Subject: Drive and encoder unit for our 0.75 kW servo motor

We build servo motors for machine tools and want to sell this one with its drive attached. Please design the amplifier and encoder unit that bolts to the motor's rear. We expect to need 3,000 a year and can pay €320 each, tested.

The motor gives 750 W at 3,000 r/min and takes 3.4 A rms, 12 A at peak. Supply is three-phase, 200 to 230 V. We need 100,000 position steps a turn. If the supply fails, the motor must be braked, not coast. Signals leaving the unit need reinforced insulation from the mains.

The motor's rear has a 97 mm round face, a 90 mm spigot 5 mm long with its own O-ring, and four M4 threads, 44.2 mm to each side and 29 mm above and below the axis. Its shaft carries a cross tongue 4.5 mm wide and 1.6 mm high, whose root stands 7.0 mm inside your unit. It may sit 0.1 mm off line and 0.1 mm in or out. The machine's cable ends in a 19-way plug for an MS3102A22-14P receptacle. The motor also needs its three phase leads and a 24 V brake pair.

Space is short. Stay within 135 mm behind the motor's face, 190 mm of height and 130 mm of width, including the receptacle but not its plug. Mass should stay under 3.5 kg.

These machines run in coolant mist and chips, so the mounted unit must reach IP65. Rooms reach 40 °C. Rate the electronics for air at 70 °C and the mechanical parts for −15 to 80 °C. The unit shakes with the motor, at 0.04 g²/Hz. Fitters step on it and pull themselves up by the connector: allow 300 N downward on the top, and the same on the receptacle.

Our service people swap units on site with hand tools, so fitting one must not need any encoder adjustment.

---

**What the brief asks of the structure**

Rectified mains gives 230 × √2 = 325 V inside a box that people stand on. The unit hangs from the motor, so a 300 N step on the lid's rear edge acts 115 mm behind the motor's face. That is 34.5 N·m. On the receptacle, 300 N acts 70 mm off the axis and twists the joint with 21 N·m.

**1. Fitting the drive into 135 mm**

The encoder sits on the axis, the converter and control boards stand across the axis behind it, the power board lies flat under the lid, and the two link capacitors lie above the encoder. Capacitors behind the boards would add their 30 mm height to a length of 121 mm, which breaks the limit. The converter and control boards are stacked 8.5 mm apart, with a 0.5 mm polyester sheet between. Side by side, two boards 80.4 mm wide would need 161 mm against 130 mm.

**2. Two housings**

The encoder housing is 43 mm long, and the amplifier housing reaches 72 mm behind it. In one closed box, the wall that carries the encoder would bar the way to the boards on the rear wall. The split opens both sides for assembly. Four M4 screws and two 3 mm dowels join the housings.

The amplifier housing reaches over the encoder housing as a tray. The finned lid can then be 115 mm long, while its seal lies on one casting and never crosses the seam.

**3. Castings that carry the fitter**

All three main castings are aluminium A380. They are estimated at 1.6 kg together; in zinc, at 2.4 times the density, they alone would weigh about 3.9 kg.

- Lid over its opening: 300 × 59.2 / 4 over a section 77 × 5.5 mm gives 11 MPa.
- Tray, loaded at its front edge: 300 × 43 / (94 × 7.5² / 6) = 15 MPa on average. The corners carry more, since the opening leaves only a narrow strip of roof behind the tray.
- Upper joint screws: 300 × 72 / (2 × 101.8) = 106 N each.
- Upper motor bolts, tilting about the lower edge of the round face: 34,500 × 77.5 / (2 × (77.5² + 19.5²)) = 209 N each.
- Receptacle, loaded at its mouth: 300 × 22.6 / (2 × 36.5) = 93 N in each upper M3 screw.
- Joint, twisted by the receptacle: 300 / 2 + 21,000 / 71 = 446 N on one dowel without the screws' friction, or 63 MPa in shear.

**4. Heat without an opening**

Air cannot be drawn through an IP65 box, so heat leaves through metal. The power module is screwed to a pad under the lid, with a raised field round it to spread the heat. The rear wall has no free patch for the module and its 54 × 75 mm board. It carries the braking resistor, the rectifier's heat path and a service window.

The lid has 40 fins, 25 mm high. Fins of 30 mm would make the unit 194 mm high, and fins of 8.2 mm would shed only 7 W. Fin sides and plate give about 0.051 m², which sheds some 15 W at 30 K and 10 W/m²K. The fins have 2° of draft; at 4° they would end in a 0.3 mm edge. At rated current and an assumed drop of 1.7 V, the module loses about 3 × 3.1 A × 1.7 V = 16 W, before switching losses. The housings must take the rest.

The rectifier stands on the converter board. A 25 × 25 × 30 mm aluminium bridge takes its heat to the 7 mm rear wall. A soft pad takes up the diodes' height tolerance.

**5. An encoder gap that needs no setting on site**

A disc on the motor's own shaft loses: that shaft may stand 0.1 mm in or out, more than the whole 0.08 mm gap between disc and fixed scale. The encoder therefore has its own shaft and bearings, and its gap is set once at the bench with a shim.

An Oldham coupling takes the 0.1 mm offset. Its acetal insert has slots 0.06 mm narrower than the 4.5 mm tongues. Slits make the jaws springy, at about 250 N/mm, so they grip with 15 N and leave no backlash when new. At 80 °C the acetal's growth takes 0.025 of the 0.06 mm, and creep takes more, so the grip that lasts has to be worked out with the tolerances before release. A lead-in finds the motor's tongue.

The glass disc has 2,048 lines, so 100,000 steps need 49-fold interpolation. At 3,000 r/min the signal runs at 50 × 2,048 = 102 kHz. The disc is centred within 0.005 mm; at the 19 mm track radius that error is 0.26 mrad, or four steps.

A wave spring squeezed 0.8 mm at 11 N/mm loads the two bearings with 9 N. It pushes the spindle away from the motor, so a push on the coupling finds the play already taken up. The bearing body is steel. In aluminium, the 19 mm seat would outgrow its bearing by 12 µm between 20 and 80 °C.

**6. Power, braking and insulation**

The module is rated at 18 A and trips at 16 A, against the motor's 12 A peak. Two 270 µF, 400 V capacitors hold the link. When the motor brakes, a 56 ohm resistor takes 380² / 56 = 2,580 W. The controller holds it to a mean of 5 W, as the housings could not shed 20 W beside the other losses. A full stop is estimated to return 1,870 W. A relay that closes without power shorts the phases through resistors, so a loss of control power brakes the motor. If only the mains fail, the processor must brake it.

Should the braking resistor fail in a full stop, 1,870 W would lift the link from 380 V to the capacitors' 400 V in 2 ms, and they might burst. A comparator on the control board therefore shuts off the power module at 390 V and closes the dynamic brake, without waiting for the processor. The motor's own voltage cannot feed the link then: 750 W at 3.4 A means 127 V between phases, or 180 V at peak. What the windings still hold must fit in the last 10 V, which is to be tested.

The serial link and encoder are fed by an isolated supply rated at 5 kV. Power plugs for different circuits have different housings, so no plug fits another power circuit.

**7. Keeping mist out and earth in**

Nitrile O-rings of 1.5 mm cord lie in 1.15 mm grooves under the lid, under the rear cover and between the housings. They are squeezed 23% with the metal faces seated. A flat gasket seals the receptacle. A grommet with a hole for each lead closes the leads' way to the motor's cavity. Serrated washers lock the outer screws and bite through the paint to earth each outer piece.

**How the pieces are made**

- Housings and lid: die-cast, then milled. The amplifier housing alone would need a 4.7 kg block if cut from solid (115 × 96 × 157.5 mm), which the price rules out. Casting asks for 0.75° draft outside, 1.25° on the main cores and 0.5 mm of stock on most machined faces.
- Rear cover and bearing retainer: laser-cut sheet. Flat shapes at 3,000 a year do not repay stamping dies.
- Encoder body, shaft, disc boss and coupling hub: turned, with the shaft's journals ground.
- Sensor frame: milled and anodised. Coupling insert: moulded, with its slots milled to size.
- Encoder cap: die-cast zinc. Grommet and cap seal: moulded rubber.
- Heat bridge: sawn from square bar and faced. Insulating sheet and cap insulator: cut from polyester film on a steel-rule die. Boards: etched, placed and soldered.
- Bought: bearings, glass disc and scale, module, capacitors, resistors, connectors, warning label, O-rings and screws.

**Order of assembly**

1. Press the bearings onto the shaft and fit them in the body behind the spring; add the retainer.
2. Pick the shim, fit boss and nut, centre and glue the disc; add sensor, board, cap and coupling.
3. Fit grommet, encoder and link board in the encoder housing; thread the leads, fit their plugs and tie them.
4. Fit resistor, heat bridge, receptacle and earth lead in the amplifier housing, then the board stack.
5. Join the housings. Plug in the lid with its power board, and close it.
6. Close the rear cover and stick the warning label on it.

Wires to the lid and between the housings are cut 60 mm longer than their run, so they can be plugged with the unit open. For service, the converter's plugs are reached under the lid and through the rear window. The link capacitors could still hold 380 V then, so two 110 kilohm resistors in series on the link board drain their 540 µF. They reach 60 V in 220,000 × 0.00054 × ln(380 / 60) = 219 s, or 276 s with capacitors 20% and resistors 5% over their values. The fins leave no flat on the lid, so a label on the rear cover says to wait 5 minutes before opening the cover or the lid. The box stays shut that long. A swap on site takes four M4 bolts, two motor plugs and the machine's cable. The plugs must be tied to the motor's bracket, clear of the turning coupling, before the unit is closed up. The lower two bolts lie in recesses and take an L-key.

**Check against the brief**

- Length behind the motor's face: met, 121 mm of 135 over the cover screws.
- Height: met, 48.5 + 109 + 6 + 25.2 = 188.7 mm of 190. Width: met, 118 mm of 130 with the receptacle.
- Motor's face, spigot and threads, and the machine's plug: met, with a 97 mm land, a 90 H7 bore 5.5 mm deep, 4.5 mm holes at 44.2 and 29 mm, and the MS3102A22-14P.
- Motor's leads: both plugs are there, but the buyer has still to confirm their mating halves and a point on the bracket to tie them to.
- Motor's tongue: to be tested. With the shaft 0.1 mm further in, the coupling insert clears the tongue's root by only 0.1 mm at nominal sizes, and the tolerances must fit in that.
- Mass: to be weighed; 3.0 kg is budgeted.
- 300 N on lid and receptacle: low stresses by hand, 15 MPa in the castings against a yield of about 160 MPa, and 209 N in a screw against 1,560 N for even an M3 of class 4.8; the tray's corners are to be worked out with the whole load on one, then load-tested.
- 750 W from 200 to 230 V, with 3.4 A rms and 12 A peak, in a 40 °C room: missed until the heat balance closes. This is the main risk, as the lid alone does not shed the module's heat. It sheds some 15 W at best, and the shell's sides, underside and rear, about 0.06 m², some 18 W more at the same 30 K. Against these 33 W stand 16 W from the module, 5 W from the braking resistor, about 5 W from the rectifier and 4 W from the supplies, 30 W in all; a braking mean of 20 W would make it 45 W. The 3 W left must cover the module's switching losses and any heat from the motor. Both have still to be worked out, and the unit then tested at full load.
- Electronics in 70 °C air: the supplies are rated to 90 and 95 °C and the capacitors to 105 °C; to be tested as a whole.
- −15 to 80 °C, vibration and IP65: to be tested. Off its motor, the unit is open at the mouth.
- 100,000 steps at 3,000 r/min: to be tested; accuracy is coarser than one step.
- Braking on supply failure, the overvoltage trip, and reinforced insulation: to be tested. Neighbouring solder cups in the receptacle are only 5 − 2.6 = 2.4 mm apart, so the creepage from mains to signals must be worked out first.
- No adjustment on site: met for the encoder's gap, set at the bench to 0.08 mm within 0.02, missed for its angle. The offset to the magnets is stored on the test bench. It holds on another motor only if that motor's tongue is set to its magnets in the same way, and the coupling can also go together half a turn out. The controller cannot tell that it has been swapped, so it must find the magnets' angle itself at every power-up, with the brake on, before it lets the axis run; whether this motor shows it at standstill has to be tested before release. The axis must be homed after power-up, since there is no turn counter.
- €320: not costed; parts, tooling, assembly and testing are still to be priced. Die casting, laser-cut flat parts and bought electronics serve it.

Still open: the 380 V braking level leaves 20 V to the capacitors' rating, which must be raised if the overvoltage trip fails its test. The stop circuit is one channel, so the machine's contactor must be the second, which the buyer has yet to agree. A braking mean of 5 W allows a quarter of the full stops that 20 W would; how many the machine makes must be asked. One change called for above is not in the model yet: the search for the magnets' angle.

design.py (build123d, millimetres) builds the pieces and their assembly, and ends with product, the parts list, where each made piece names the folder of its shop programs. Its other words: bodies: what moves as one, the first standing still; joins: how the copies of a body hold; joints: a tree, each at 0 in the pose drawn; cables: drawn only; order: each copy with the way it comes from, and how far; show: about six seconds of the product at work; part_of: the larger machine; in_place: wound, tied or threaded where it sits; yearly: how many are made in a year; spec: the ratings, loads, sizes and flows of such a product; tolerances: datums, sizes and fits that matter, by piece. Part 1 of 3:

FILE: design.py
"""Amplifier and encoder unit of a 0.75 kW integrated AC servo motor.

x runs along the motor's axis, toward the motor. Heights are taken from that axis.
"""
import functools
import math

from build123d import *


# ---------------------------------------------------------------- common sizes
AXIS_HEIGHT = 48.5
STOCK = 0.5  # left on the castings' faces for machining
DRAFT_OUT, DRAFT_IN, DRAFT_SHORT = 0.75, 1.25, 3
ROOT = 0.6  # radius in the castings' inside corners
GASKET, GASKET_GAP = 0.5, 0.4  # the receptacle's gasket, and the gap that its screws squeeze it to
CORD, GROOVE, GROOVE_DEPTH = 1.5, 2, 1.15  # O-rings, squeezed 23% with the metal faces seated
LOCK_WASHER = {3: (3.2, 5.5, 0.45), 4: (4.3, 7, 0.5)}  # bore, outside, thickness
PITCH = {2.5: 0.45, 3: 0.5, 4: 0.7, 6: 1}
CLEAR = {2.5: 2.9, 3: 3.4, 4: 4.5}
DRILL_POINT, LEAD = 140, 0.3
UP, DOWN = (Align.CENTER, Align.CENTER, Align.MIN), (Align.CENTER, Align.CENTER, Align.MAX)

# Half sections (y, z, corner radius), from the bottom up.
FOOT = [(30.5, -AXIS_HEIGHT, 1.5), (30.5, -42.5, 2), (48, -24.5, 2)]
SHOULDER = [(48, 23, 1.2), (40.5, 23.5, 0.8), (40.5, 26.5, 1.5), (34, 38, 3)]
JOINT_SCREWS = [(side * y, z) for y, z in ((42.5, 53.3), (26.3, -44.3)) for side in (1, -1)]
DOWELS = [(side * 35.5, 53.3) for side in (1, -1)]
DOWEL, DOWEL_LENGTH, DOWEL_DEPTH, DOWEL_TIGHT, DOWEL_SLIP = 3, 8, 4.5, 2.98, 3.1
# The housings meet metal to metal. The centre line of their O-ring passes inside the screws and dowels
JOINT_SEAL = [(19.1, -45.5, 6), (45, -18.8, 6), (45, 20.3, 3.5), (38.4, 20.3, 3.5), (31.4, 35.7, 6), (31.4, 57.9, 4), (44.2, 57.9, 5), (44.2, 96.7, 5)]

# ---------------------------------------------------------------- amplifier housing: joint face at x = 0
AMP_LENGTH, AMP_STEP, AMP_TOP = 71, 49, 109
AMP_WALL, AMP_BACK = 5.2, 7  # at the step, and the rear wall, which takes blind threads and spreads heat
AMP_BOX = [(34, 53, 1.5), (47, 53, 1.5), (47, AMP_TOP + 4, 1.5)]
FOOT_STOCK = 1  # takes the draft out of the foot, which is milled flat
AMP_FRONT = [(FOOT[0][0], -AXIS_HEIGHT - FOOT_STOCK, FOOT[0][2]), *FOOT[1:], *SHOULDER, *AMP_BOX]
AMP_REAR = [(29, -43.5, 1.5), (29, -29.5, 0.8), (35.5, -29.5, 1.5), (35.5, -19, 0.8), (48, -19, 1.5), *SHOULDER[:2], (40.5, 26, 1.2), (34, 26, 0.8), *AMP_BOX]
AMP_EAR, AMP_EAR_LENGTH = [(30, 49.5, 1), (47, 49.5, 1.5), (47, 58, 1), (30, 58, 1)], 13
AMP_BOX_ROOM = [(28.8, 60.2, 6.3), (40, 60.2, 2.5), (40, 94.5, 2.5)]
AMP_FRONT_ROOM = [(18.4, -42.5, 3), (42, -18.2, 3), (42, 17.8, 2.5), (36.7, 17.8, 2), (28.8, 35, 3), *AMP_BOX_ROOM]
AMP_REAR_ROOM = [(25.5, -38.4, 2.5), (25.5, -24.4, 1.4), (29.5, -24.4, 2.5), (29.5, -15.3, 2), (42, -15.3, 2.5), (42, 17.8, 2.5), (28.8, 17.8, 7), *AMP_BOX_ROOM]
FOOT_CHANNEL, FOOT_CHANNEL_X = (18, 27.5, -AXIS_HEIGHT - 5, -45.8, 1.5), -12  # cores the heavy corners behind the lower screws
TRAY_LENGTH, TRAY_BOTTOM = 43, 101.5
TRAY_NOTCH_DEPTH, TRAY_LUG = 4, 8.5
TRAY_EYES, TRAY_EYE, TRAY_EYE_Z = (-29, 29), 5.5, 105
SIDE_NOTCH_X, SIDE_NOTCH_Y, SIDE_NOTCH_Z = (-62, -8.5), 42.7, 100.5
TOP_OPENING = [(-63, 35.5, 2), (-60, 38.5, 2), (-3.8, 38.5, 1.5)]  # under the lid, in plan (x, y, radius), the half at +y
PAD_X, PAD_Z, PAD_Y = (-69, -2.5), (54.5, 96.5), 47.4
RECEPTACLE_X, RECEPTACLE_Z, RECEPTACLE_PITCH, RECEPTACLE_HOLE = -47.3, 75.5, 31.75, 32.5  # MS3102, shell 22
RECEPTACLE_DEPTH = 10.5  # the hole is cored, then bored this deep
RECEPTACLE_SCREWS = [(RECEPTACLE_X + i * RECEPTACLE_PITCH / 2, RECEPTACLE_Z + k * RECEPTACLE_PITCH / 2) for i in (-1, 1) for k in (-1, 1)]
COVER_Z, COVER_SIZE, COVER_WINDOW, COVER_SEAT, COVER_THICKNESS = 72, (64, 48), (44, 34), 1, 3  # the converter's plugs are reached through it
COVER_SCREWS = [(side * 28, COVER_Z + k * 19.5) for side in (1, -1) for k in (1, -1)]
COVER_SEAL = (-25, 25, COVER_Z - 20, COVER_Z + 20, 7)  # the O-ring's centre line
COVER_LABEL = (42, 30, 0.2)  # lies between the cover's screws
POST, POST_RIB, POST_RIB_LEAN = 6.5, 2.5, 15
STACK_POSTS, STACK_X = [(side * y, z) for y, z in ((20.5, 46), (17.3, -31.5)) for side in (1, -1)], -29.5
EARTH_POST, EARTH_BOSS = (28.5, 87), 8
RESISTOR, RESISTOR_SPAN, RESISTOR_FEET, RESISTOR_FOOT, RESISTOR_TAG = (49.1, 14.2, 14.8), 72.5, 28, 2.6, 8.4  # HS50: body, over tags, over feet, foot, height of tags
RESISTOR_HOLES, RESISTOR_Z = [(side * 19.85, side * 10.7) for side in (1, -1)], -2
RESISTOR_SCREWS = [(y, RESISTOR_Z + z) for y, z in RESISTOR_HOLES]
BRIDGE, BRIDGE_Z, BRIDGE_GRIP, BRIDGE_BORE = 25, 18.5, 14.5, 6.2  # carries the rectifier's heat to the rear wall
DIODE_HEIGHT, GAP_PAD, GAP_PAD_PRESSED = 2.3, 3, 2.2  # DO-214AB is 2.0 to 2.6 high, so the diodes press 0.5 to 1.1 into the pad
BRIDGE_LENGTH = round(STACK_X - DIODE_HEIGHT - GAP_PAD_PRESSED - (AMP_BACK - AMP_LENGTH), 1)
BRIDGE_HOLES = [(side * 7, 0) for side in (1, -1)]
BRIDGE_SCREWS = [(y, BRIDGE_Z + z) for y, z in BRIDGE_HOLES]
JOINT_THREAD, LID_THREAD, POST_THREAD, WALL_THREAD, BACK_THREAD = 8.5, 8, 7.5, 5.3, 4.3  # tapped depths
JOINT_FACE_TOP = TRAY_BOTTOM - 1.5  # the cutter stays this far under the tray

# ---------------------------------------------------------------- encoder housing: joint face at x = 0
ENC_LENGTH, ENC_FLANGE, ENC_TOP, ENC_FACE_DROP = 43, 5, 99, 0.8
SEAM = 0.4  # the chamfer round the joint face, which marks the seam between the housings
ENC_FLANGE_SECTION = FOOT + SHOULDER + [(34, 49.5, 1.5), (47, 49.5, 1.5), (47, ENC_TOP, 1.5)]
ENC_SECTION = [(22.3, -AXIS_HEIGHT, 1), (22.3, -40.2, 4), (32.5, -39.7, 1.2), (32.5, -32.7, 4), (40.5, -32.2, 1.2), (40.5, -23.5, 0.8), (48, -23, 1.2),
               *SHOULDER, (34, 50.3, 3), (38.5, 50.6, 1), (38.5, 59.6, 4), (46.6, 60, 1.2), (46.6, ENC_TOP, 1.5)]
ENC_BOX_ROOM = [(28.8, 25, 2), (28.8, 56.6, 4), (37, 64.8, 3), (41.5, 64.8, 2.5), (41.5, 93.8, 2.5)]
ENC_ROOM, ENC_CHEEKS, ENC_SUMP, ENC_WALL = 81.5, (42.8, 18.2), (17.5, 43.3), 5.2  # the front wall leaves 3 for the capacitors' vents
LUG_LENGTH, LUG_TOP = 8.5, 33
MOTOR_BOLTS = [(side * 44.2, k * 29) for side in (1, -1) for k in (1, -1)]  # the motor's rear bracket, M4; the lower two lie in closed recesses and take an L-key
LAND, REGISTER, REGISTER_DEPTH = 97, 90, 5.5  # the motor's spigot, 90 H7
CAVITY, CAVITY_FLOOR, WELL, WELL_FLOOR = 87.5, 21.5, 74, 19
ENCODER_SEAT_X, ENCODER_SEAT, ENCODER_NOSE = 15, 79, 28
ENCODER_SCREWS = [(side * 21.5, k * 21.5) for side in (1, -1) for k in (1, -1)]
GROMMET_Z, GROMMET_HOLE, GROMMET_FLANGE = 34, 10, 13
FACE_MARKS, FACE_MARK = [(side * y, z) for y, z in ((41, 92), (32, 58)) for side in (1, -1)], 5
LINK_POSTS, LINK_X = [(-34, 86), (0, 86), (34, 86), (0, 55)], 4

# ---------------------------------------------------------------- lid: origin in the middle of its underside
LID_X, LID_LENGTH, LID_WIDTH, LID_THICKNESS = -14.5, 115, 94, 6
LID_SCREWS = [(i * 52.5, side * 42) for i in (1, -1) for side in (1, -1)]
FIN_HEIGHT, FIN_ROOT, FIN_LENGTH, FIN_SHORT, FIN_DRAFT = 25, 3.8, 23.2, 12.4, 2
FIN_ROWS, FIN_ROW_PITCH, FIN_COLUMNS, FIN_COLUMN_PITCH = 10, 9.4, 4, 28
EJECTOR_BOSS, EJECTOR_ROWS = 5.8, (-3.5, -1.5, 1.5, 3.5)
HUMP_PAD, HUMP_PROUD, HUMP_GAP, HUMP_LENGTH, HUMP_HEIGHT = 13.5, 0.7, 3, 10, 3.9
MODULE_PAD, MODULE_PAD_HEIGHT = (20, 47), 2
SPREADER, SPREADER_HEIGHT = (54, 72), 1.3  # leads the module's heat out to the fins
MODULE_X, MODULE_PITCH, MODULE_THREAD = -36, 39.3, 5.5  # SDIP-25L
MODULE_SCREWS = [(MODULE_X - LID_X, side * MODULE_PITCH / 2) for side in (1, -1)]
SENSOR_AT, SENSOR_BOSS = (MODULE_X - LID_X + 2, -28.5), 8  # the thermistor's boss, level with the module's pad
LID_RECESS, LID_RECESS_DEPTH = (-63 - LID_X, -5 - LID_X, -38, 38), 0.5
LID_SEAL = (-65 - LID_X, -LID_X, -40.6, 40.6, 7)  # the O-ring's centre line
LID_POSTS, LID_POST_HEIGHT = [(x - LID_X, side * 33) for x in (-57, -11) for side in (1, -1)], 9

# ---------------------------------------------------------------- encoder: z toward the motor, 0 at the flange's seat
BODY, BODY_FLANGE, BODY_NOTCH, BODY_NOSE_LENGTH, BODY_LIP, BODY_MOUTH = 78, 9, 16, 11, 1.2, 12
FIXED_BEARING, LOOSE_BEARING = (8, 19, 6, 11.5), (8, 16, 5, 10.6)  # 698 and 688: bore, outside, width, inner ring; the shields are left out and the balls drawn as a bead
BEARING_CLEARANCE = "C3"  # both bearings are ordered with this radial clearance, ISO 5753, as the tight journals swell their inner rings
NIP = 0.2  # the fixed ring, 6 -0.12 wide, stands this proud of its seat, so the retainer always clamps it
FIXED_Z = -BODY_FLANGE - NIP
COLLAR_Z = FIXED_Z + FIXED_BEARING[2]
# The spring pushes the spindle away from the motor. A push on the coupling finds the bearings' play already taken up, and a pull opens the glasses' gap.
WAVE_HEIGHT, WAVES, WAVE_STRIP, WAVE_SQUEEZE = 3, 4, 0.2, 0.8
WAVE_Z = BODY_NOSE_LENGTH - BODY_LIP - WAVE_HEIGHT
LOOSE_Z = WAVE_Z - LOOSE_BEARING[2]
JOURNAL = FIXED_BEARING[0] + 0.007  # tight in both inner rings: h5 from this size is 8 k5
SHAFT_COLLAR, SHAFT_END, SHAFT_FLAT, SHAFT_FLAT_Z, SHAFT_TAIL = 10, 6, 0.5, 12.1, -BODY_FLANGE - 16.4
HUB, HUB_Z, HUB_LENGTH, TONGUE, TONGUE_HEIGHT, HUB_TURN = 18, 11.6, 4.6, 4.5, 1.6, 20
SET_SCREWS = [(0, SHAFT_END / 2 - SHAFT_FLAT), (90, SHAFT_END / 2 - 0.01)]  # turn from +y, and the radius that the tip bears on
INSERT_THICKNESS, INSERT_GRIP, INSERT_FLOOR, INSERT_POCKET = 4.6, 0.06, 0.2, (2.6, 5.9)  # pocket: diameter, and its distance from the axis
INSERT_SLIT, INSERT_HINGE = 2, 1  # a slit under each slot lets its jaws spring, 250 N/mm: they press a tongue with 15 N
INSERT_LEAD = (0.6, 0.7)  # width and depth of the lead-in, by which the motor's tongue finds its slot
RETAINER_SCREWS, RETAINER, RETAINER_EAR, RETAINER_HOLE, RETAINER_THICKNESS = [(-17.5, 0), (17.5, 0)], 25, 9, 15, 2.5
DISC, DISC_Z, DISC_THICKNESS, SCALE_GAP, SCALE = 44, -BODY_FLANGE - 7, 1.1, 0.08, (10, 7.6, 1)
BOSS_NECK, BOSS_FLANGE, BOSS_PILOT, BOSS_END = 11, 22, 14, DISC_Z - 1.4
BOSS_HOLE, BOSS_FLOOR = 6.2, 1.5  # the bore ends in a floor, which seats the whole face of the nut
GAP_SHIM = 0.3  # behind the inner ring; it is picked to set SCALE_GAP within 0.02
DISC_PLAY = 0.1  # room to centre the disc's reference ring within 0.005, turning in its own bearings, before ultraviolet light sets its glue
TRACK_Y = -19  # where the light crosses the disc
FRAME_WIDTH, FRAME_Y, FRAME_HEIGHT, FRAME_BACK = 22, (-28.2, -15), 12, -22.8
FRAME_LEGS = (DISC_Z + 4.2, DISC_Z + 0.6, DISC_Z - DISC_THICKNESS - SCALE_GAP - SCALE[2])  # lamp leg from and to, and the face of the scale's leg
SCALE_Y = FRAME_BACK + SCALE[1] / 2  # its ground edge lies on the floor of the frame's gap, and is slid along it to a centring gauge while it is glued
FRAME_SCREWS, SPACER_SCREWS = [(side * 4, -25.4) for side in (1, -1)], [(side * 19, 17) for side in (1, -1)]
FRAME_DOWELS = [(side * 8.5, -25.4) for side in (1, -1)]  # they hold the scale square to the disc's lines within 0.1 degree
FRAME_DOWEL, FRAME_DOWEL_LENGTH, FRAME_DOWEL_TIGHT, FRAME_DOWEL_SLIP = 2.5, 16, 2.48, 2.52
LAMP, LAMP_PLAY, FRAME_WINDOW = 4.7, 0.1, 6  # TO-46 can
CAP, CAP_FLAT, CAP_WALL, CAP_HEIGHT = 66, 26, 2.2, 20.7  # its flange lies on the body all round, and shuts dust out
CAP_SCREWS, CAP_WINDOW = [(side * 36, -3) for side in (1, -1)], (10, 4.6)
CAP_INSULATOR = (64, CAP_FLAT - 0.5)  # diameter and flat; between the earthed cap and the control board
BODY_THREADS = {3: ENCODER_SCREWS + RETAINER_SCREWS + CAP_SCREWS, 2.5: FRAME_SCREWS + SPACER_SCREWS}

# ---------------------------------------------------------------- boards and their connectors
BOARD, BOARD_HOLE = 1.6, {2.5: 2.7, 3: 3.2}
STACK_SPACER, SHEET, HEADER_WINDOW = 4, 0.5, (11.4, 4)
STACK_GAP = 2 * STACK_SPACER + SHEET
STACK_OUTLINE = [(17.7, -40.5, 2), (40.2, -17.3, 2), (40.2, 16, 1), (35, 16, 1), (27, 33.5, 2)]
CONVERTER_OUTLINE, CONTROL_OUTLINE = STACK_OUTLINE + [(27, 62, 2)], STACK_OUTLINE + [(27, 72, 2)]
LINK_OUTLINE = [(20, 50.5, 2), (27.5, 57, 2), (27.5, 61.5, 1), (33, 66.5, 1), (40, 66.5, 2), (40, 92.3, 2)]
POWER_OUTLINE, MODULE_ACCESS = (-25, 29, -37.5, 37.5), 7
POWER_POSTS, POWER_ACCESS = [(LID_X + x - MODULE_X, y) for x, y in LID_POSTS], [(0, y) for _, y in MODULE_SCREWS]
ENCODER_BOARD, ENCODER_BOARD_FLAT, ENCODER_BOARD_HOLE = 58.6, 23.4, 14
CAP_WINDOW_Z = FRAME_HEIGHT + BOARD + 2  # level with the encoder's plug
MODULE, MODULE_ROW, MODULE_HOLE = (22, 44.4, 5.4), 12.6, 1.5  # SDIP-25L
MODULE_SIGNALS = (20.75, 18.4, 14.8, 12.45, 10.1, 6.5, 4.15, 0.55, -1.8, -4.15, -7.75, -10.1, -13.7, -16.05, -18.4, -20.75)
MODULE_POWER = (20.5, 15.8, 11.1, 6.4, -0.1, -6.6, -11.3, -16, -20.7)
CAPACITOR, CAPACITOR_HEIGHT, CAPACITORS = 30, 30, [(side * 16.5, 72) for side in (1, -1)]
LINK_WIRE_X, LINK_PLUS_Z, LINK_MINUS_Z = 35.5, 77, 70.5
LINK_WIRES = [(side * LINK_WIRE_X, z) for side in (-1, 1) for z in (LINK_PLUS_Z, LINK_MINUS_Z)]
DRAIN, DRAIN_AT = (6.3, 3.2, 0.6), [(-22, 86), (-12, 86)]  # two chip resistors in series, which discharge the link capacitors
WIRE_HOLE, POWER_HOLE, SNAP_HOLE, SNAP_PITCH = 1.6, 1.2, 2, 10
PH_PITCH, PH_HEIGHT, PHD_HEIGHT = 2, 8, 8.8  # JST, with the plug on
POWER_PITCH, POWER_SOCKET, POWER_HEIGHT = 3.5, 9.5, 17  # Molex Ultra-Fit: the socket's height, and with the plug on
# The cavities that carry a contact (along, across), in pitches from the middle; those between stay empty for mains spacing. Each circuit has a housing of its own.
SUPPLY_WAYS = [(-2, -0.5), (0, -0.5), (2, -0.5), (-1, 0.5), (1, 0.5)]
LINK_WAYS, REGEN_WAYS, MOTOR_WAYS = [(-1, 0), (1, 0)], [(-1.5, 0), (1.5, 0)], [(-2, 0), (0, 0), (2, 0)]
DYNAMIC_WAYS = [(-1, -0.5), (0, 0.5), (1, -0.5)]
# Middle of each connector's pins on its board, and its turn. The converter's stand in a row at its top, under the lid's opening and in line with the rear window.
SOCKET_ROW = 57
SUPPLY_IN, LINK_OUT, DYNAMIC_IN = (0, SOCKET_ROW, 0), (-18, SOCKET_ROW, 0), (18, SOCKET_ROW, 0)
LINK_IN, MOTOR_OUT, REGEN_OUT, POWER_SIGNALS = (24.5, 20, 270), (24.5, 0, 270), (24.5, -20, 270), (-21.3, -14, 90)
CONTROL_SIGNALS, SERIAL_IN, ENCODER_IN, BRAKE_OUT = (17, 67, 0), (-18, 67, 0), (-19, 57.5, 0), (-22, 30, 0)
CONTROL_SUPPLY, CONTROL_SUPPLY_SIZE = (0, -24, 90), (25.4, 25.4, 16.5)  # below the regenerative resistor
ISOLATED_SUPPLY, ISOLATED_SUPPLY_SIZE = (0, 47.5, 0), (24.3, 14.4, 10.2)
ENCODER_OUT, STACK_HEADER = (10, 17.5, 180), (28, -17.5, 0)
SENSOR_LUG, SENSOR_PADS = (5.6, 0.6, 10, 3), [(-14, -SENSOR_AT[1] + side * 1.3) for side in (-1, 1)]  # ring, its thickness, reach and diameter of the barrel
LAMP_PADS = [(side * 14, -20.5) for side in (1, -1)]
EARTH_LUG, EARTH_LUG_THICKNESS, TOOTHED_WASHER = 13, 0.8, 0.5
POWER_WIRE, LIGHT_WIRE, ENCODER_WIRE, BEND = 2, 1.5, 2.5, 3.2  # 0.75 and 0.33 mm2, four-core cable; bend radius in diameters
GROMMET_LIP, GROMMET_BARB, TIE = 1.6, 0.5, (7.4, 9.4, 2.5)  # the tie behind the grommet takes a pull on the leads
GROMMET_GRIP, CAP_SEAL_GRIP, WIRE_GRIP, CAP_SEAL_LIP = 0.15, 0.3, 0.1, 1  # the rubber seals stand proud of their holes a side, and are tight on their wires
GROMMET_WIRES = [(d, 2.7 * math.cos(math.radians(270 + 72 * k)), 2.7 * math.sin(math.radians(270 + 72 * k))) for d, ks in ((POWER_WIRE, (-1, 0, 1)), (LIGHT_WIRE, (-2, 2))) for k in ks]

# ---------------------------------------------------------------- receptacle and hanging plugs
FLANGE, FLANGE_THICKNESS, BARREL, BARREL_NOSE, BARREL_LENGTH, BARREL_BORE = 41.3, 3.2, 34.9, 33.2, 19, 30  # MS3102, shell 22
RECEPTACLE_BACK, RECEPTACLE_CUPS, PIN, PIN_PITCH, PIN_SETBACK = (31.75, 10), 4.5, 1.6, 5, 7
PIN_ROWS = {-2: 3, -1: 4, 0: 5, 1: 4, 2: 3}  # insert 22-14
MOTOR_PLUG_AT, MOTOR_PLUG_DIP, BRAKE_PLUG_AT, BRAKE_PLUG_DIP = (42, 0, 10.5), 52, (36.5, 9, 22), 40


# ---------------------------------------------------------------- sketch and feature helpers
def outline(corners):
    """A face through (u, v, corner radius)."""
    with BuildSketch() as sketch:
        Polygon(*[c[:2] for c in corners], align=None)
        for radius in sorted({c[2] for c in corners if c[2]}):
            spots = [Vector(*c[:2]) for c in corners if c[2] == radius]
            fillet([v for v in sketch.vertices() if any((Vector(v) - s).length < 1e-6 for s in spots)], radius)
    return sketch.sketch


def both(half):
    """A half section and its mirror image across u = 0."""
    return half + [(-u, v, r) for u, v, r in reversed(half)]


def both_sides(half):
    """A half plan and its mirror image across v = 0."""
    return half + [(u, -v, r) for u, v, r in reversed(half)]


def oblong(u0, u1, v0, v1, radius):
    return [(u0, v0, radius), (u1, v0, radius), (u1, v1, radius), (u0, v1, radius)]


def groove(line):
    """The face of an O-ring's groove about the corners of its centre line."""
    with BuildSketch() as sketch:
        add(offset(outline(line), GROOVE / 2, mode=Mode.PRIVATE))
        add(offset(outline(line), -GROOVE / 2, mode=Mode.PRIVATE), mode=Mode.SUBTRACT)
    return sketch.sketch


def fore(x):
    """The plane at x that looks toward the motor; u is y and v is z."""
    return Plane.YZ.offset(x)


def aft(x):
    """The plane at x that looks away from the motor; u is -y and v is z."""
    return Plane((x, 0, 0), x_dir=(0, -1, 0), z_dir=(-1, 0, 0))


def down(z):
    """The plane at z that looks down; u is x and v is -y."""
    return Plane((0, 0, z), x_dir=(1, 0, 0), z_dir=(0, 0, -1))


def point_height(d):
    return d / 2 / math.tan(math.radians(DRILL_POINT / 2))


def drilled_depth(size, depth):
    """Depth of the tap drill's full diameter under a thread of that depth."""
    return depth + 2 * PITCH[size]


def tapped(size, depth, through=False):
    """The room of a tapped hole that goes down from z = 0, with its chamfer and the tap drill's end."""
    major, core = size / 2, (size - PITCH[size]) / 2
    end = [(0, -depth)] if through else [(core, -depth), (core, -drilled_depth(size, depth)), (0, -drilled_depth(size, depth) - point_height(2 * core))]
    with BuildPart() as room:
        with BuildSketch(Plane.XZ):
            Polygon((0, 0), (major + 0.15, 0), (major, -0.15), (major, -depth), *end, align=None)
        revolve(axis=Axis.Z)
    return room.part


def reamed(d, depth):
    """The room of a reamed blind hole that goes down from z = 0, with its lead-in and the drill's end."""
    core = d / 2 - 0.1
    with BuildPart() as room:
        with BuildSketch(Plane.XZ):
            Polygon((0, 0), (d / 2 + LEAD, 0), (d / 2, -LEAD), (d / 2, -depth), (core, -depth), (core, -depth - 1), (0, -depth - 1 - point_height(2 * core)), align=None)
        revolve(axis=Axis.Z)
    return room.part


def cored(face, depth, draft):
    """A drafted core with its far edge rounded."""
    with BuildPart() as core:
        extrude(face, amount=depth, taper=draft)
        fillet(core.faces().sort_by(Axis((0, 0, 0), face.faces()[0].normal_at()))[-1].edges(), ROOT)
    return core.part


def cast_post(top, floor, at, rib_way, rib_reach, d=POST):
    """A drafted post with its rib, standing on a wall across x; rib_way is an angle from +y toward +z."""
    height, grow = abs(top - floor), abs(top - floor) * math.tan(math.radians(DRAFT_IN))
    plane = Plane((floor, *at), x_dir=(0, math.cos(math.radians(rib_way)), math.sin(math.radians(rib_way))), z_dir=(top - floor, 0, 0))
    with BuildPart(plane) as part:
        Cone(d / 2 + grow, d / 2, height, align=UP)
        with BuildSketch(plane):
            Rectangle(rib_reach, POST_RIB + 2 * grow, align=(Align.MIN, Align.CENTER))
        extrude(amount=height - 4, taper=DRAFT_IN)
    return part.part


# ---------------------------------------------------------------- amplifier housing
@functools.cache
def amplifier_room():
    """The hollow that the main core forms."""
    floor = AMP_BACK - AMP_LENGTH
    with BuildPart() as room:
        extrude(aft(STOCK) * outline(both(AMP_FRONT_ROOM)), amount=STOCK - floor, taper=DRAFT_IN)
        split(bisect_by=fore(AMP_WALL - AMP_STEP), keep=Keep.TOP)
        add(cored(aft(STOCK) * outline(both(AMP_REAR_ROOM)), STOCK - floor, DRAFT_IN))
        for y, z in STACK_POSTS:
            lean = 90 if z > 0 else -POST_RIB_LEAN  # from straight down, outward
            add(cast_post(STACK_X + STOCK, floor - 1, (y, z), -90 + (lean if y > 0 else -lean), 13), mode=Mode.SUBTRACT)
        add(cast_post(STACK_X + STOCK, floor - 1, EARTH_POST, 0, 13, EARTH_BOSS), mode=Mode.SUBTRACT)
        for places, d, depth in ((JOINT_SCREWS, 4 - PITCH[4], JOINT_THREAD + 1), (DOWELS, DOWEL_SLIP - 0.2, DOWEL_DEPTH + 1)):  # cored leads
            with BuildSketch(aft(STOCK)):
                with Locations(*places):
                    Circle(d / 2 - 0.1)
            extrude(amount=depth, taper=DRAFT_SHORT)
    return room.part


@functools.cache
def amplifier_casting():
    top = AMP_TOP + STOCK
    with BuildPart() as casting:
        extrude(aft(STOCK) * outline(both(AMP_FRONT)), amount=STOCK + AMP_STEP, taper=DRAFT_OUT)
        extrude(aft(STOCK) * outline(both(AMP_REAR)), amount=STOCK + AMP_LENGTH, taper=DRAFT_OUT)
        near, far, *heights = FOOT_CHANNEL
        for side in (1, -1):
            extrude(aft(FOOT_CHANNEL_X) * outline(oblong(side * near, side * far, *heights)), amount=AMP_STEP, taper=-DRAFT_OUT, mode=Mode.SUBTRACT)
        for side in (1, -1):  # ears for the upper joint screws
            extrude(aft(STOCK) * outline([(side * y, z, r) for y, z, r in AMP_EAR]), amount=STOCK + AMP_EAR_LENGTH, taper=DRAFT_OUT)
        # the tray that reaches over the encoder housing, with a lug at each front corner
        extrude(fore(STOCK) * outline(both([(AMP_BOX[-1][0], TRAY_BOTTOM, 1), AMP_BOX[-1]])), amount=TRAY_LENGTH - STOCK, taper=DRAFT_OUT)
        split(bisect_by=Plane.XY.offset(top), keep=Keep.BOTTOM)
        notch = AMP_BOX[-1][0] - TRAY_LUG
        extrude(aft(TRAY_LENGTH + 1) * outline(oblong(-notch, notch, TRAY_BOTTOM - 5, top + 5, 0)), amount=TRAY_NOTCH_DEPTH + 1, taper=DRAFT_SHORT, mode=Mode.SUBTRACT)
        with BuildSketch(fore(TRAY_LENGTH - TRAY_NOTCH_DEPTH)):
            with Locations(*[(y, TRAY_EYE_Z) for y in TRAY_EYES]):
                Circle(TRAY_EYE / 2)
        extrude(amount=2, taper=DRAFT_SHORT)
        with BuildSketch(aft(TRAY_LENGTH - TRAY_NOTCH_DEPTH + 2)):
            with Locations(*[(y, TRAY_EYE_Z) for y in TRAY_EYES]):
                Circle(TRAY_EYE / 4)
        extrude(amount=1.5, taper=2 * DRAFT_SHORT, mode=Mode.SUBTRACT)
        # seats for the receptacle and the rear cover
        extrude(Plane.XZ.offset(PAD_Y - 2.5) * outline(oblong(*PAD_X, *PAD_Z, 3)), amount=2.5 + STOCK, taper=DRAFT_SHORT)
        extrude(aft(-AMP_LENGTH) * outline(cover_corners(COVER_SIZE, 4)), amount=COVER_SEAT + STOCK, taper=DRAFT_SHORT)
        add(amplifier_room(), mode=Mode.SUBTRACT)
        # what the top slide forms: the opening and a long notch in each side
        extrude(down(top) * outline(both_sides(TOP_OPENING)), amount=top - AMP_BOX_ROOM[-1][1] + 2.5, taper=DRAFT_SHORT, mode=Mode.SUBTRACT)
        for side in (1, -1):
            extrude(down(top) * outline(oblong(*SIDE_NOTCH_X, side * SIDE_NOTCH_Y, side * (SIDE_NOTCH_Y + 10), 1.5)), amount=top - SIDE_NOTCH_Z, taper=DRAFT_SHORT, mode=Mode.SUBTRACT)
        with BuildSketch(down(top)):  # cored leads for the rear lid screws
            with Locations(*[(LID_X + x, y) for x, y in LID_SCREWS if x < 0]):
                Circle(1.55)
        extrude(amount=LID_THREAD + 1, taper=DRAFT_SHORT, mode=Mode.SUBTRACT)
        with BuildSketch(Plane((RECEPTACLE_X, -PAD_Y - STOCK, RECEPTACLE_Z), z_dir=(0, 1, 0))):
            Circle(RECEPTACLE_HOLE / 2 - 0.2)
        extrude(amount=RECEPTACLE_DEPTH + STOCK, taper=DRAFT_SHORT, mode=Mode.SUBTRACT)
        extrude(fore(-AMP_LENGTH - COVER_SEAT - STOCK) * outline(cover_corners(COVER_WINDOW, 4)), amount=AMP_BACK + 2, taper=DRAFT_SHORT, mode=Mode.SUBTRACT)
        for seat, places in ((aft(-AMP_LENGTH - COVER_SEAT - STOCK), COVER_SCREWS), (Plane.XZ.offset(PAD_Y + STOCK), RECEPTACLE_SCREWS)):  # cored leads for their screws
            with BuildSketch(seat):
                with Locations(*places):
                    Circle(1.3)
            extrude(amount=-WALL_THREAD, taper=DRAFT_SHORT, mode=Mode.SUBTRACT)
    return casting.part


def cover_corners(size, radius):
    return oblong(-size[0] / 2, size[0] / 2, COVER_Z - size[1] / 2, COVER_Z + size[1] / 2, radius)


def make_amplifier_housing():
    rear = -AMP_LENGTH - COVER_SEAT
    with BuildPart() as housing:
        add(amplifier_casting())
        # machined faces: joint, foot, top, receptacle pad, cover seat and post tops
        extrude(fore(0) * outline(oblong(-60, 60, -60, JOINT_FACE_TOP, 0)), amount=1, mode=Mode.SUBTRACT)
        split(bisect_by=Plane.XY.offset(-AXIS_HEIGHT), keep=Keep.TOP)
        split(bisect_by=Plane.XY.offset(AMP_TOP), keep=Keep.BOTTOM)
        extrude(Plane.XZ.offset(PAD_Y) * outline(oblong(PAD_X[0] - 1, PAD_X[1] + 1, PAD_Z[0] - 1, PAD_Z[1] + 1, 0)), amount=1, mode=Mode.SUBTRACT)
        split(bisect_by=fore(rear), keep=Keep.TOP)
        with BuildSketch(fore(STACK_X)):
            with Locations(*STACK_POSTS, EARTH_POST):
                Circle(EARTH_BOSS / 2 + 0.5)
        extrude(amount=1, mode=Mode.SUBTRACT)
        extrude(aft(rear) * groove(oblong(*COVER_SEAL)), amount=-GROOVE_DEPTH, mode=Mode.SUBTRACT)
        with BuildSketch(Plane((RECEPTACLE_X, -PAD_Y, RECEPTACLE_Z), z_dir=(0, 1, 0))):
            Circle(RECEPTACLE_HOLE / 2)
        extrude(amount=RECEPTACLE_DEPTH, mode=Mode.SUBTRACT)
        # holes; none passes from outside into the sealed room
        with Locations(fore(AMP_BACK - AMP_LENGTH)), Locations(*RESISTOR_SCREWS, *BRIDGE_SCREWS):
            add(tapped(3, BACK_THREAD), mode=Mode.SUBTRACT)
        with Locations(fore(STACK_X)), Locations(EARTH_POST):
            add(tapped(4, JOINT_THREAD), mode=Mode.SUBTRACT)
        with Locations(fore(0)), Locations(*JOINT_SCREWS):
            add(tapped(4, JOINT_THREAD), mode=Mode.SUBTRACT)
        with Locations(fore(0)), Locations(*DOWELS):
            add(reamed(DOWEL_SLIP, DOWEL_DEPTH), mode=Mode.SUBTRACT)
        with Locations(fore(STACK_X)), Locations(*STACK_POSTS):
            add(tapped(3, POST_THREAD), mode=Mode.SUBTRACT)
        for x, y in LID_SCREWS:
            with Locations((LID_X + x, y, AMP_TOP)):
                add(tapped(4, LID_THREAD, through=x > 0), mode=Mode.SUBTRACT)
        with Locations(Plane.XZ.offset(PAD_Y)), Locations(*RECEPTACLE_SCREWS):
            add(tapped(3, WALL_THREAD), mode=Mode.SUBTRACT)
        with Locations(aft(rear)), Locations(*COVER_SCREWS):
            add(tapped(3, WALL_THREAD), mode=Mode.SUBTRACT)
    return housing.part


# ---------------------------------------------------------------- encoder housing
@functools.cache
def encoder_room():
    """The hollow that the rear core forms: the encoder's room and the capacitors' box."""
    wall, front = ENCODER_SEAT_X - STOCK, ENC_LENGTH - ENC_FACE_DROP - ENC_WALL
    with BuildPart() as room:
        add(cored(fore(-STOCK) * outline(both(ENC_BOX_ROOM)), STOCK + front, DRAFT_IN))
        with BuildSketch(aft(front)):
            Circle(LAND / 2)
        extrude(amount=front - wall, taper=DRAFT_IN, mode=Mode.SUBTRACT)
        with BuildSketch(fore(-STOCK)):
            Circle(ENC_ROOM / 2)
            RectangleRounded(2 * ENC_CHEEKS[0], 2 * ENC_CHEEKS[1], 3)
            RectangleRounded(2 * ENC_SUMP[0], ENC_SUMP[1], 3, align=(Align.CENTER, Align.MAX))
        extrude(amount=STOCK + wall, taper=2 * DRAFT_IN)
        for y, z in LINK_POSTS:
            if z > CAPACITORS[0][1]:
                add(cast_post(LINK_X - STOCK, front + 1, (y, z), 90, 10), mode=Mode.SUBTRACT)
            else:
                with BuildSketch(aft(front)):
                    with Locations((-y, z)):
                        Circle(POST / 2 + 0.7)
                extrude(amount=front - LINK_X + STOCK, taper=DRAFT_IN, mode=Mode.SUBTRACT)
    return room.part


@functools.cache
def encoder_casting():
    face = ENC_LENGTH + STOCK
    with BuildPart() as casting:
        # lugs for the motor's bolts, drafted for the side slides and flush with the flat sides
        for side in (1, -1):
            for k in (1, -1):
                lug = oblong(ENC_LENGTH - LUG_LENGTH, face + 3, k * (LUG_TOP - 14), k * (LUG_TOP + 0.3), 1)
                extrude(Plane((0, side * 33, 0), x_dir=(1, 0, 0), z_dir=(0, side, 0)) * outline(lug), amount=16, taper=DRAFT_IN)
        side_y, side_z, _ = SHOULDER[0]
        extrude(fore(-STOCK) * outline(oblong(-side_y, side_y, -2 * side_z, 2 * side_z, 0)), amount=face + STOCK, taper=DRAFT_OUT, mode=Mode.INTERSECT)
        extrude(fore(-STOCK) * outline(both(ENC_SECTION)), amount=face + STOCK, taper=DRAFT_OUT)
        split(bisect_by=fore(ENC_FLANGE), keep=Keep.TOP)
        extrude(fore(-STOCK) * outline(both(ENC_FLANGE_SECTION)), amount=ENC_FLANGE + STOCK, taper=DRAFT_OUT)
        # the painted face lies a little behind the round land that meets the motor
        with BuildSketch(fore(ENC_LENGTH - ENC_FACE_DROP)):
            add(outline(oblong(-60, 60, LUG_TOP + 0.5, ENC_TOP + 5, 0)))
            Circle(LAND / 2, mode=Mode.SUBTRACT)
        extrude(amount=3, mode=Mode.SUBTRACT)
        with BuildSketch(aft(ENC_LENGTH - ENC_FACE_DROP)):
            with Locations(*FACE_MARKS):
                Circle(FACE_MARK / 2)
        extrude(amount=0.8, taper=10, mode=Mode.SUBTRACT)
        # the motor's side: register, cavity, well and the two cored holes
        with BuildSketch(aft(face)):
            Circle(REGISTER / 2 - 0.3)
        extrude(amount=REGISTER_DEPTH, taper=2, mode=Mode.SUBTRACT)
        add(cored(aft(face) * Face(Wire.make_circle(CAVITY / 2 + 0.2)), face - CAVITY_FLOOR, 2), mode=Mode.SUBTRACT)
        for z, d in ((0, WELL), (GROMMET_Z, GROMMET_FLANGE + 2)):
            with BuildSketch(aft(CAVITY_FLOOR)):
                with Locations((0, z)):
                    Circle(d / 2)
            extrude(amount=CAVITY_FLOOR - WELL_FLOOR, taper=2 * DRAFT_SHORT, mode=Mode.SUBTRACT)
        for z, d in ((0, ENCODER_NOSE - 0.5), (GROMMET_Z, GROMMET_HOLE - 0.5)):
            with BuildSketch(aft(WELL_FLOOR)):
                with Locations((0, z)):
                    Circle(d / 2)
            extrude(amount=5, taper=DRAFT_SHORT, mode=Mode.SUBTRACT)
        add(encoder_room(), mode=Mode.SUBTRACT)
    return casting.part


def make_encoder_housing():
    with BuildPart() as housing:
        add(encoder_casting())
        split(bisect_by=fore(0), keep=Keep.TOP)
        split(bisect_by=fore(ENC_LENGTH), keep=Keep.BOTTOM)
        chamfer(housing.faces().sort_by(Axis.X)[0].outer_wire().edges(), SEAM)
        # register and centre bore with their lead-ins, and the seats for the encoder and the grommet
        with BuildSketch():
            Polygon((ENC_LENGTH, 0), (ENC_LENGTH, REGISTER / 2 + 0.6), (ENC_LENGTH - 0.6, REGISTER / 2), (ENC_LENGTH - REGISTER_DEPTH, REGISTER / 2), (ENC_LENGTH - REGISTER_DEPTH, ENCODER_NOSE / 2),
                    (ENCODER_SEAT_X + 0.5, ENCODER_NOSE / 2), (ENCODER_SEAT_X, ENCODER_NOSE / 2 + 0.5), (ENCODER_SEAT_X, ENCODER_SEAT / 2), (ENCODER_SEAT_X - 1, ENCODER_SEAT / 2), (ENCODER_SEAT_X - 1, 0), align=None)
        revolve(axis=Axis.X, mode=Mode.SUBTRACT)
        with BuildSketch(aft(ENCODER_SEAT_X)):
            with Locations((0, GROMMET_Z)):
                Circle(GROMMET_FLANGE / 2 + 0.3)
        extrude(amount=1, mode=Mode.SUBTRACT)
        with BuildSketch(aft(LINK_X)):
            with Locations(*LINK_POSTS):
                Circle(POST / 2 + 0.5)
        extrude(amount=1, mode=Mode.SUBTRACT)
        extrude(fore(0) * groove(both(JOINT_SEAL)), amount=GROOVE_DEPTH, mode=Mode.SUBTRACT)
        # holes
        with BuildSketch(fore(0)):
            with Locations(*JOINT_SCREWS):
                Circle(CLEAR[4] / 2)
        extrude(amount=ENC_FLANGE, mode=Mode.SUBTRACT)
        with BuildSketch(aft(ENC_LENGTH)):
            with Locations(*MOTOR_BOLTS):
                Circle(CLEAR[4] / 2)
        extrude(amount=LUG_LENGTH + 1, mode=Mode.SUBTRACT)
        with BuildSketch(aft(WELL_FLOOR)):
            with Locations(*ENCODER_SCREWS):
                Circle(CLEAR[3] / 2)
            with Locations((0, GROMMET_Z)):
                Circle(GROMMET_HOLE / 2)
        extrude(amount=WELL_FLOOR - ENCODER_SEAT_X, mode=Mode.SUBTRACT)
        with Locations(aft(0)), Locations(*DOWELS):
            add(reamed(DOWEL_TIGHT, DOWEL_DEPTH), mode=Mode.SUBTRACT)
        with Locations(aft(LINK_X)), Locations(*LINK_POSTS):
            add(tapped(3, POST_THREAD), mode=Mode.SUBTRACT)
    return housing.part


# ---------------------------------------------------------------- lid
def fins():
    """Middle and length of each fin: the outer rows leave room for the screws and humps, the middle rows for the end humps."""
    for column in range(FIN_COLUMNS):
        x = (column - (FIN_COLUMNS - 1) / 2) * FIN_COLUMN_PITCH
        end_column = column in (0, FIN_COLUMNS - 1)
        for row in range(FIN_ROWS):
            y = (row - (FIN_ROWS - 1) / 2) * FIN_ROW_PITCH
            if row in (0, FIN_ROWS - 1) or end_column and abs(y) < FIN_ROW_PITCH:
                yield x + math.copysign(FIN_LENGTH - FIN_SHORT, -x if end_column else x) / 2, y, FIN_SHORT
            else:
                yield x, y, FIN_LENGTH


@functools.cache
def fin(length):
    with BuildPart() as part:
        with BuildSketch():
            RectangleRounded(length, FIN_ROOT, 1.6)
        extrude(amount=FIN_HEIGHT, taper=FIN_DRAFT)
        fillet(part.edges().group_by(Axis.Z)[-1], 0.5)
        Box(length + 3, FIN_ROOT + 3, 1, align=DOWN)  # a piece of the lid, for the root's radius
        fillet([e for e in part.edges().group_by(Axis.Z)[2] if abs(e.center().Y) < FIN_ROOT / 2 + 1 and abs(e.center().X) < length / 2 + 1], ROOT)
        split(bisect_by=Plane.XY, keep=Keep.TOP)
    return part.part


@functools.cache
def humps():
    """The pad on the lid's edge with its two arched ribs; the edge is y = 0 and the lid lies toward +y."""
    with BuildPart() as part:
        with BuildSketch(Plane.YZ.offset(-HUMP_PAD / 2)):
            with BuildLine():
                Polyline((HUMP_LENGTH, LID_THICKNESS), (HUMP_LENGTH, 0), (-HUMP_PROUD, 0), (-HUMP_PROUD + 0.3, LID_THICKNESS + 0.1), (0.8, LID_THICKNESS + 0.8))
                ThreePointArc((0.8, LID_THICKNESS + 0.8), (0.62 * HUMP_LENGTH, LID_THICKNESS + HUMP_HEIGHT), (HUMP_LENGTH, LID_THICKNESS + 0.6 * HUMP_HEIGHT))
                Line((HUMP_LENGTH, LID_THICKNESS + 0.6 * HUMP_HEIGHT), (HUMP_LENGTH, LID_THICKNESS))
            make_face()
        extrude(amount=HUMP_PAD)
        extrude(outline(oblong(-HUMP_PAD / 2, HUMP_PAD / 2, -HUMP_PROUD - 1, HUMP_LENGTH, 0)), amount=LID_THICKNESS + HUMP_HEIGHT + 1, taper=DRAFT_SHORT, mode=Mode.INTERSECT)
        extrude(down(LID_THICKNESS + HUMP_HEIGHT + 1) * outline(oblong(-HUMP_GAP / 2, HUMP_GAP / 2, 3, -HUMP_LENGTH - 2, 0)), amount=HUMP_HEIGHT + 0.2, taper=DRAFT_SHORT, mode=Mode.SUBTRACT)
    return part.part


@functools.cache
def lid_casting():
    bosses = [((column - (FIN_COLUMNS - 1) / 2) * FIN_COLUMN_PITCH, row * FIN_ROW_PITCH, LID_THICKNESS) for column in range(FIN_COLUMNS) for row in EJECTOR_ROWS]
    with BuildPart() as casting:
        with BuildSketch(Plane.XY.offset(-STOCK)):
            RectangleRounded(LID_LENGTH, LID_WIDTH, 2)
        extrude(amount=LID_THICKNESS + STOCK, taper=2)
        fillet(casting.edges().group_by(Axis.Z)[-1], 0.8)
        for turn, reach in ((0, LID_WIDTH), (90, LID_LENGTH), (180, LID_WIDTH), (270, LID_LENGTH)):
            with Locations(Rot(0, 0, turn) * Pos(0, -reach / 2, -STOCK)):
                add(humps())
        # underside: a shallow recess with the heat spreader, the power module's pad and the board's posts
        extrude(Plane.XY.offset(-STOCK) * outline(oblong(*LID_RECESS, 3)), amount=STOCK + LID_RECESS_DEPTH, taper=20, mode=Mode.SUBTRACT)
        with BuildSketch(down(LID_RECESS_DEPTH)):
            with Locations((sum(LID_RECESS[:2]) / 2, 0)):
                RectangleRounded(*SPREADER, 4)
        extrude(amount=LID_RECESS_DEPTH + SPREADER_HEIGHT, taper=20)
        with BuildSketch(down(LID_RECESS_DEPTH)):
            with Locations((MODULE_X - LID_X, 0)):
                RectangleRounded(*MODULE_PAD, 3)
            with Locations((SENSOR_AT[0], -SENSOR_AT[1])):
                Circle(SENSOR_BOSS / 2)
        extrude(amount=LID_RECESS_DEPTH + MODULE_PAD_HEIGHT + STOCK, taper=DRAFT_SHORT)
        with BuildSketch(down(LID_RECESS_DEPTH)):
            with Locations(*LID_POSTS):
                Circle(POST / 2 + 0.5)
        extrude(amount=LID_RECESS_DEPTH + LID_POST_HEIGHT + STOCK, taper=DRAFT_SHORT)
        # top: ejector bosses and fins
        with Locations(*bosses):
            Cone(EJECTOR_BOSS / 2, EJECTOR_BOSS / 2 - 1, FIN_HEIGHT + 0.2, align=UP)
        add([Pos(x, y, LID_THICKNESS) * fin(length) for x, y, length in fins()])
    return casting.part


def make_lid():
    with BuildPart() as lid:
        add(lid_casting())
        # machined: seal face, module pad, post tops and the O-ring's groove
        with BuildSketch(down(0)):
            Rectangle(LID_LENGTH + 4, LID_WIDTH + 4)
            add(outline(oblong(*LID_RECESS, 3)), mode=Mode.SUBTRACT)
            offset(amount=0.3)
        extrude(amount=1, mode=Mode.SUBTRACT)
        with BuildSketch(down(-MODULE_PAD_HEIGHT)):
            with Locations((MODULE_X - LID_X, 0)):
                Rectangle(*MODULE_PAD)
            with Locations((SENSOR_AT[0], -SENSOR_AT[1])):
                Circle(SENSOR_BOSS / 2)
        extrude(amount=1, mode=Mode.SUBTRACT)
        split(bisect_by=Plane.XY.offset(-LID_POST_HEIGHT), keep=Keep.TOP)
        extrude(groove(oblong(*LID_SEAL)), amount=GROOVE_DEPTH, mode=Mode.SUBTRACT)
        # holes
        with BuildSketch():
            with Locations(*LID_SCREWS):
                Circle(CLEAR[4] / 2)
        extrude(amount=LID_THICKNESS, mode=Mode.SUBTRACT)
        for z, places, depth in ((-MODULE_PAD_HEIGHT, [*MODULE_SCREWS, SENSOR_AT], MODULE_THREAD), (-LID_POST_HEIGHT, LID_POSTS, POST_THREAD)):
            with Locations(down(z)), Locations(*[(x, -y) for x, y in places]):
                add(tapped(3, depth), mode=Mode.SUBTRACT)
    return lid.part


# ---------------------------------------------------------------- cover, heat bridge, seals and insulation
def make_rear_cover():
    with BuildPart() as cover:
        with BuildSketch():
            add(outline(cover_corners(COVER_SIZE, 4)))
            with Locations(*COVER_SCREWS):
                Circle(CLEAR[3] / 2, mode=Mode.SUBTRACT)
        extrude(amount=COVER_THICKNESS)
    return cover.part


def make_heat_bridge():
    with BuildPart() as bridge:
        Box(BRIDGE, BRIDGE, BRIDGE_LENGTH, align=UP)
        with Locations(*[(u, v, BRIDGE_LENGTH) for u, v in BRIDGE_HOLES]):
            CounterBoreHole(CLEAR[3] / 2, BRIDGE_BORE / 2, BRIDGE_LENGTH - BRIDGE_GRIP)
    return bridge.part


def make_grommet():
    """It has a hole for each lead. Its neck lies in the wall from z = 0, and its barb springs out on the motor's side."""
    wall, neck = WELL_FLOOR - ENCODER_SEAT_X, GROMMET_HOLE / 2 + GROMMET_GRIP
    with BuildPart() as grommet:
        with BuildSketch(Plane.XZ):
            Polygon((0, -GROMMET_LIP), (GROMMET_FLANGE / 2 - 0.2, -GROMMET_LIP), (GROMMET_FLANGE / 2, 0), (neck, 0), (neck, wall), (neck + GROMMET_BARB, wall + 0.2),
                    (neck - GROMMET_BARB, wall + GROMMET_LIP), (0, wall + GROMMET_LIP), align=None)
        revolve(axis=Axis.Z)
        for d, u, v in GROMMET_WIRES:
            with Locations((u, v, -GROMMET_LIP)):
                Cylinder((d - WIRE_GRIP) / 2, wall + 2 * GROMMET_LIP, align=UP, mode=Mode.SUBTRACT)
    return grommet.part


def make_cap_seal():
    """It stops the cap's window, from z = 0 inward. The encoder's cable is threaded through it before it gets its plug."""
    with BuildPart() as seal:
        with BuildSketch():
            RectangleRounded(*[size + 2 * CAP_SEAL_GRIP for size in CAP_WINDOW], 1 + CAP_SEAL_GRIP)
        extrude(amount=CAP_WALL, taper=DRAFT_SHORT)
        with BuildSketch():
            RectangleRounded(*[size + 2 * CAP_SEAL_LIP for size in CAP_WINDOW], 1 + CAP_SEAL_LIP)
        extrude(amount=-CAP_SEAL_LIP, taper=DRAFT_SHORT)
        Cylinder((ENCODER_WIRE - WIRE_GRIP) / 2, 4 * CAP_WALL, mode=Mode.SUBTRACT)
    return seal.part


def header_window():
    (u, v, _), (length, width) = STACK_HEADER, HEADER_WINDOW
    return oblong(u - length / 2, u + length / 2, v - width / 2, v + width / 2, 0.5)


def make_insulating_sheet():
    with BuildPart() as sheet:
        with BuildSketch():
            add(outline(both(CONVERTER_OUTLINE)))
            with Locations(*STACK_POSTS):
                Circle(CLEAR[3] / 2, mode=Mode.SUBTRACT)
            add(outline(header_window()), mode=Mode.SUBTRACT)
        extrude(amount=SHEET)
    return sheet.part


# ---------------------------------------------------------------- encoder
def body_profile():
    """Radius and z, from the bore's mouth round the outside and back."""
    nose, fixed, loose = ENCODER_NOSE / 2 - 0.02, FIXED_BEARING[1] / 2, LOOSE_BEARING[1] / 2
    shoulder, lip = COLLAR_Z, BODY_NOSE_LENGTH - BODY_LIP
    outside = [(BODY_MOUTH / 2, BODY_NOSE_LENGTH), (nose - 0.6, BODY_NOSE_LENGTH), (nose, BODY_NOSE_LENGTH - 0.6), (nose, 0), (BODY / 2 - LEAD, 0), (BODY / 2, -LEAD), (BODY / 2, -BODY_FLANGE)]
    inside = [(fixed + LEAD, -BODY_FLANGE), (fixed, LEAD - BODY_FLANGE), (fixed, shoulder), (loose + LEAD, shoulder), (loose, shoulder + LEAD), (loose, lip), (BODY_MOUTH / 2, lip)]
    return outside, inside

def make_encoder_body():
    outside, inside = body_profile()
    with BuildPart() as body:
        with BuildSketch(Plane.XZ):
            Polygon(*outside, *inside, align=None)
        revolve(axis=Axis.Z)
        with BuildSketch():  # the notch clears the grommet
            SlotCenterPoint((0, GROMMET_Z + BODY_NOTCH), (0, GROMMET_Z), BODY_NOTCH)
        extrude(amount=-BODY_FLANGE, mode=Mode.SUBTRACT)
        for size, places in BODY_THREADS.items():
            with Locations(*[Pos(x, y, -BODY_FLANGE) * Rot(180, 0, 0) for x, y in places]):
                add(tapped(size, BODY_FLANGE, through=True), mode=Mode.SUBTRACT)
        with Locations(*[Pos(x, y, -BODY_FLANGE) * Rot(180, 0, 0) for x, y in FRAME_DOWELS]):
            add(reamed(FRAME_DOWEL_TIGHT, DOWEL_DEPTH), mode=Mode.SUBTRACT)
    return body.part


def shaft_profile():
    """Radius and z of the front end and of the rear end, each from its tip to the collar."""
    journal, end, collar, tip = JOURNAL / 2, SHAFT_END / 2, SHAFT_COLLAR / 2, HUB_Z + HUB_LENGTH
    step = BOSS_END + BOSS_FLOOR + 0.5
    front = [(end - 0.01 - LEAD, tip), (end - 0.01, tip - LEAD), (end - 0.01, HUB_Z), (journal - LEAD, HUB_Z), (journal, HUB_Z - LEAD), (journal, LOOSE_Z), (collar, LOOSE_Z)]
    rear = [(end - 0.6, SHAFT_TAIL), (end, SHAFT_TAIL + 0.6), (end, step - 1.8), (end - 0.7, step - 1.8), (end - 0.7, step), (journal - LEAD, step), (journal, step + LEAD),
            (journal, COLLAR_Z), (collar, COLLAR_Z)]
    return front, rear


def make_encoder_shaft():
    front, rear = shaft_profile()
    with BuildPart() as shaft:
        with BuildSketch(Plane.XZ):
            Polygon((0, front[0][1]), *front, *reversed(rear), (0, SHAFT_TAIL), align=None)
        revolve(axis=Axis.Z)
        with Locations((0, SHAFT_END / 2 - SHAFT_FLAT, SHAFT_FLAT_Z)):  # flat for the hub's set screw
            Box(SHAFT_END, 1, HUB_LENGTH, align=(Align.CENTER, Align.MIN, Align.MIN), mode=Mode.SUBTRACT)
    return shaft.part


def make_coupling_hub():
    with BuildPart() as hub:
        Cylinder(HUB / 2, HUB_LENGTH + TONGUE_HEIGHT, align=UP)
        Cylinder(SHAFT_END / 2, HUB_LENGTH + TONGUE_HEIGHT, align=UP, mode=Mode.SUBTRACT)
        chamfer(hub.edges().filter_by(GeomType.CIRCLE), LEAD)
        with BuildSketch(Plane.XY.offset(HUB_LENGTH)):  # leaves the Oldham tongue
            Rectangle(HUB + 2, HUB + 2)
            Rectangle(TONGUE, HUB + 2, mode=Mode.SUBTRACT)
        extrude(amount=TONGUE_HEIGHT, mode=Mode.SUBTRACT)
        with Locations(*[Pos(0, 0, HUB_LENGTH / 2) * Rot(0, 0, turn) * Rot(-90, 0, 0) for turn, _ in SET_SCREWS]):
            Cylinder(1.5, HUB / 2, align=UP, mode=Mode.SUBTRACT)
    return hub.part


def oldham_slot(spare, lead):
    """Section of a slot that opens at v = 0, with its lead-in and its slit. spare: stock on flanks and floor; lead: the share of a full lead-in."""
    flank, floor, (wide, deep) = (TONGUE - INSERT_GRIP) / 2, TONGUE_HEIGHT + INSERT_FLOOR - spare, INSERT_LEAD
    half = [(flank + lead * wide, 0, 0), (flank - spare, (lead + spare / wide) * deep, 0), (flank - spare, floor, 0), (INSERT_SLIT / 2, floor, 0), (INSERT_SLIT / 2, INSERT_THICKNESS - INSERT_HINGE, 0.5)]
    return outline(both(half))


def oldham_disc(spare):
    with BuildPart() as disc:
        with BuildSketch():
            Circle(HUB / 2)
        extrude(amount=INSERT_THICKNESS, taper=1)
        extrude(Plane.XZ * oldham_slot(spare, 0.5), amount=HUB, both=True, mode=Mode.SUBTRACT)
        extrude(Plane((0, 0, INSERT_THICKNESS), x_dir=(0, -1, 0), z_dir=(1, 0, 0)) * oldham_slot(spare, 1), amount=HUB, both=True, mode=Mode.SUBTRACT)
        with BuildSketch(down(INSERT_THICKNESS)):
            with PolarLocations(INSERT_POCKET[1], 4, start_angle=45):
                Circle(INSERT_POCKET[0] / 2)
        extrude(amount=INSERT_THICKNESS, taper=1, mode=Mode.SUBTRACT)
    return disc.part


def make_coupling_insert():
    """One slot grips the hub's tongue without backlash, the other takes the motor's. Both are milled to size."""
    return oldham_disc(0)


def boss_profile():
    """Radius and z of the disc's side and of the bearing's side."""
    bore, hole, neck = FIXED_BEARING[0] / 2 + 0.015, BOSS_HOLE / 2, FIXED_Z - GAP_SHIM
    disc_side = [(hole, BOSS_END), (BOSS_PILOT / 2 - LEAD, BOSS_END), (BOSS_PILOT / 2, BOSS_END + LEAD), (BOSS_PILOT / 2, DISC_Z), (BOSS_FLANGE / 2, DISC_Z)]
    bearing_side = [(hole, BOSS_END + BOSS_FLOOR), (bore, BOSS_END + BOSS_FLOOR), (bore, neck - LEAD), (bore + LEAD, neck), (BOSS_NECK / 2, neck), (BOSS_NECK / 2, DISC_Z + 2), (BOSS_FLANGE / 2, DISC_Z + 2)]
    return disc_side, bearing_side
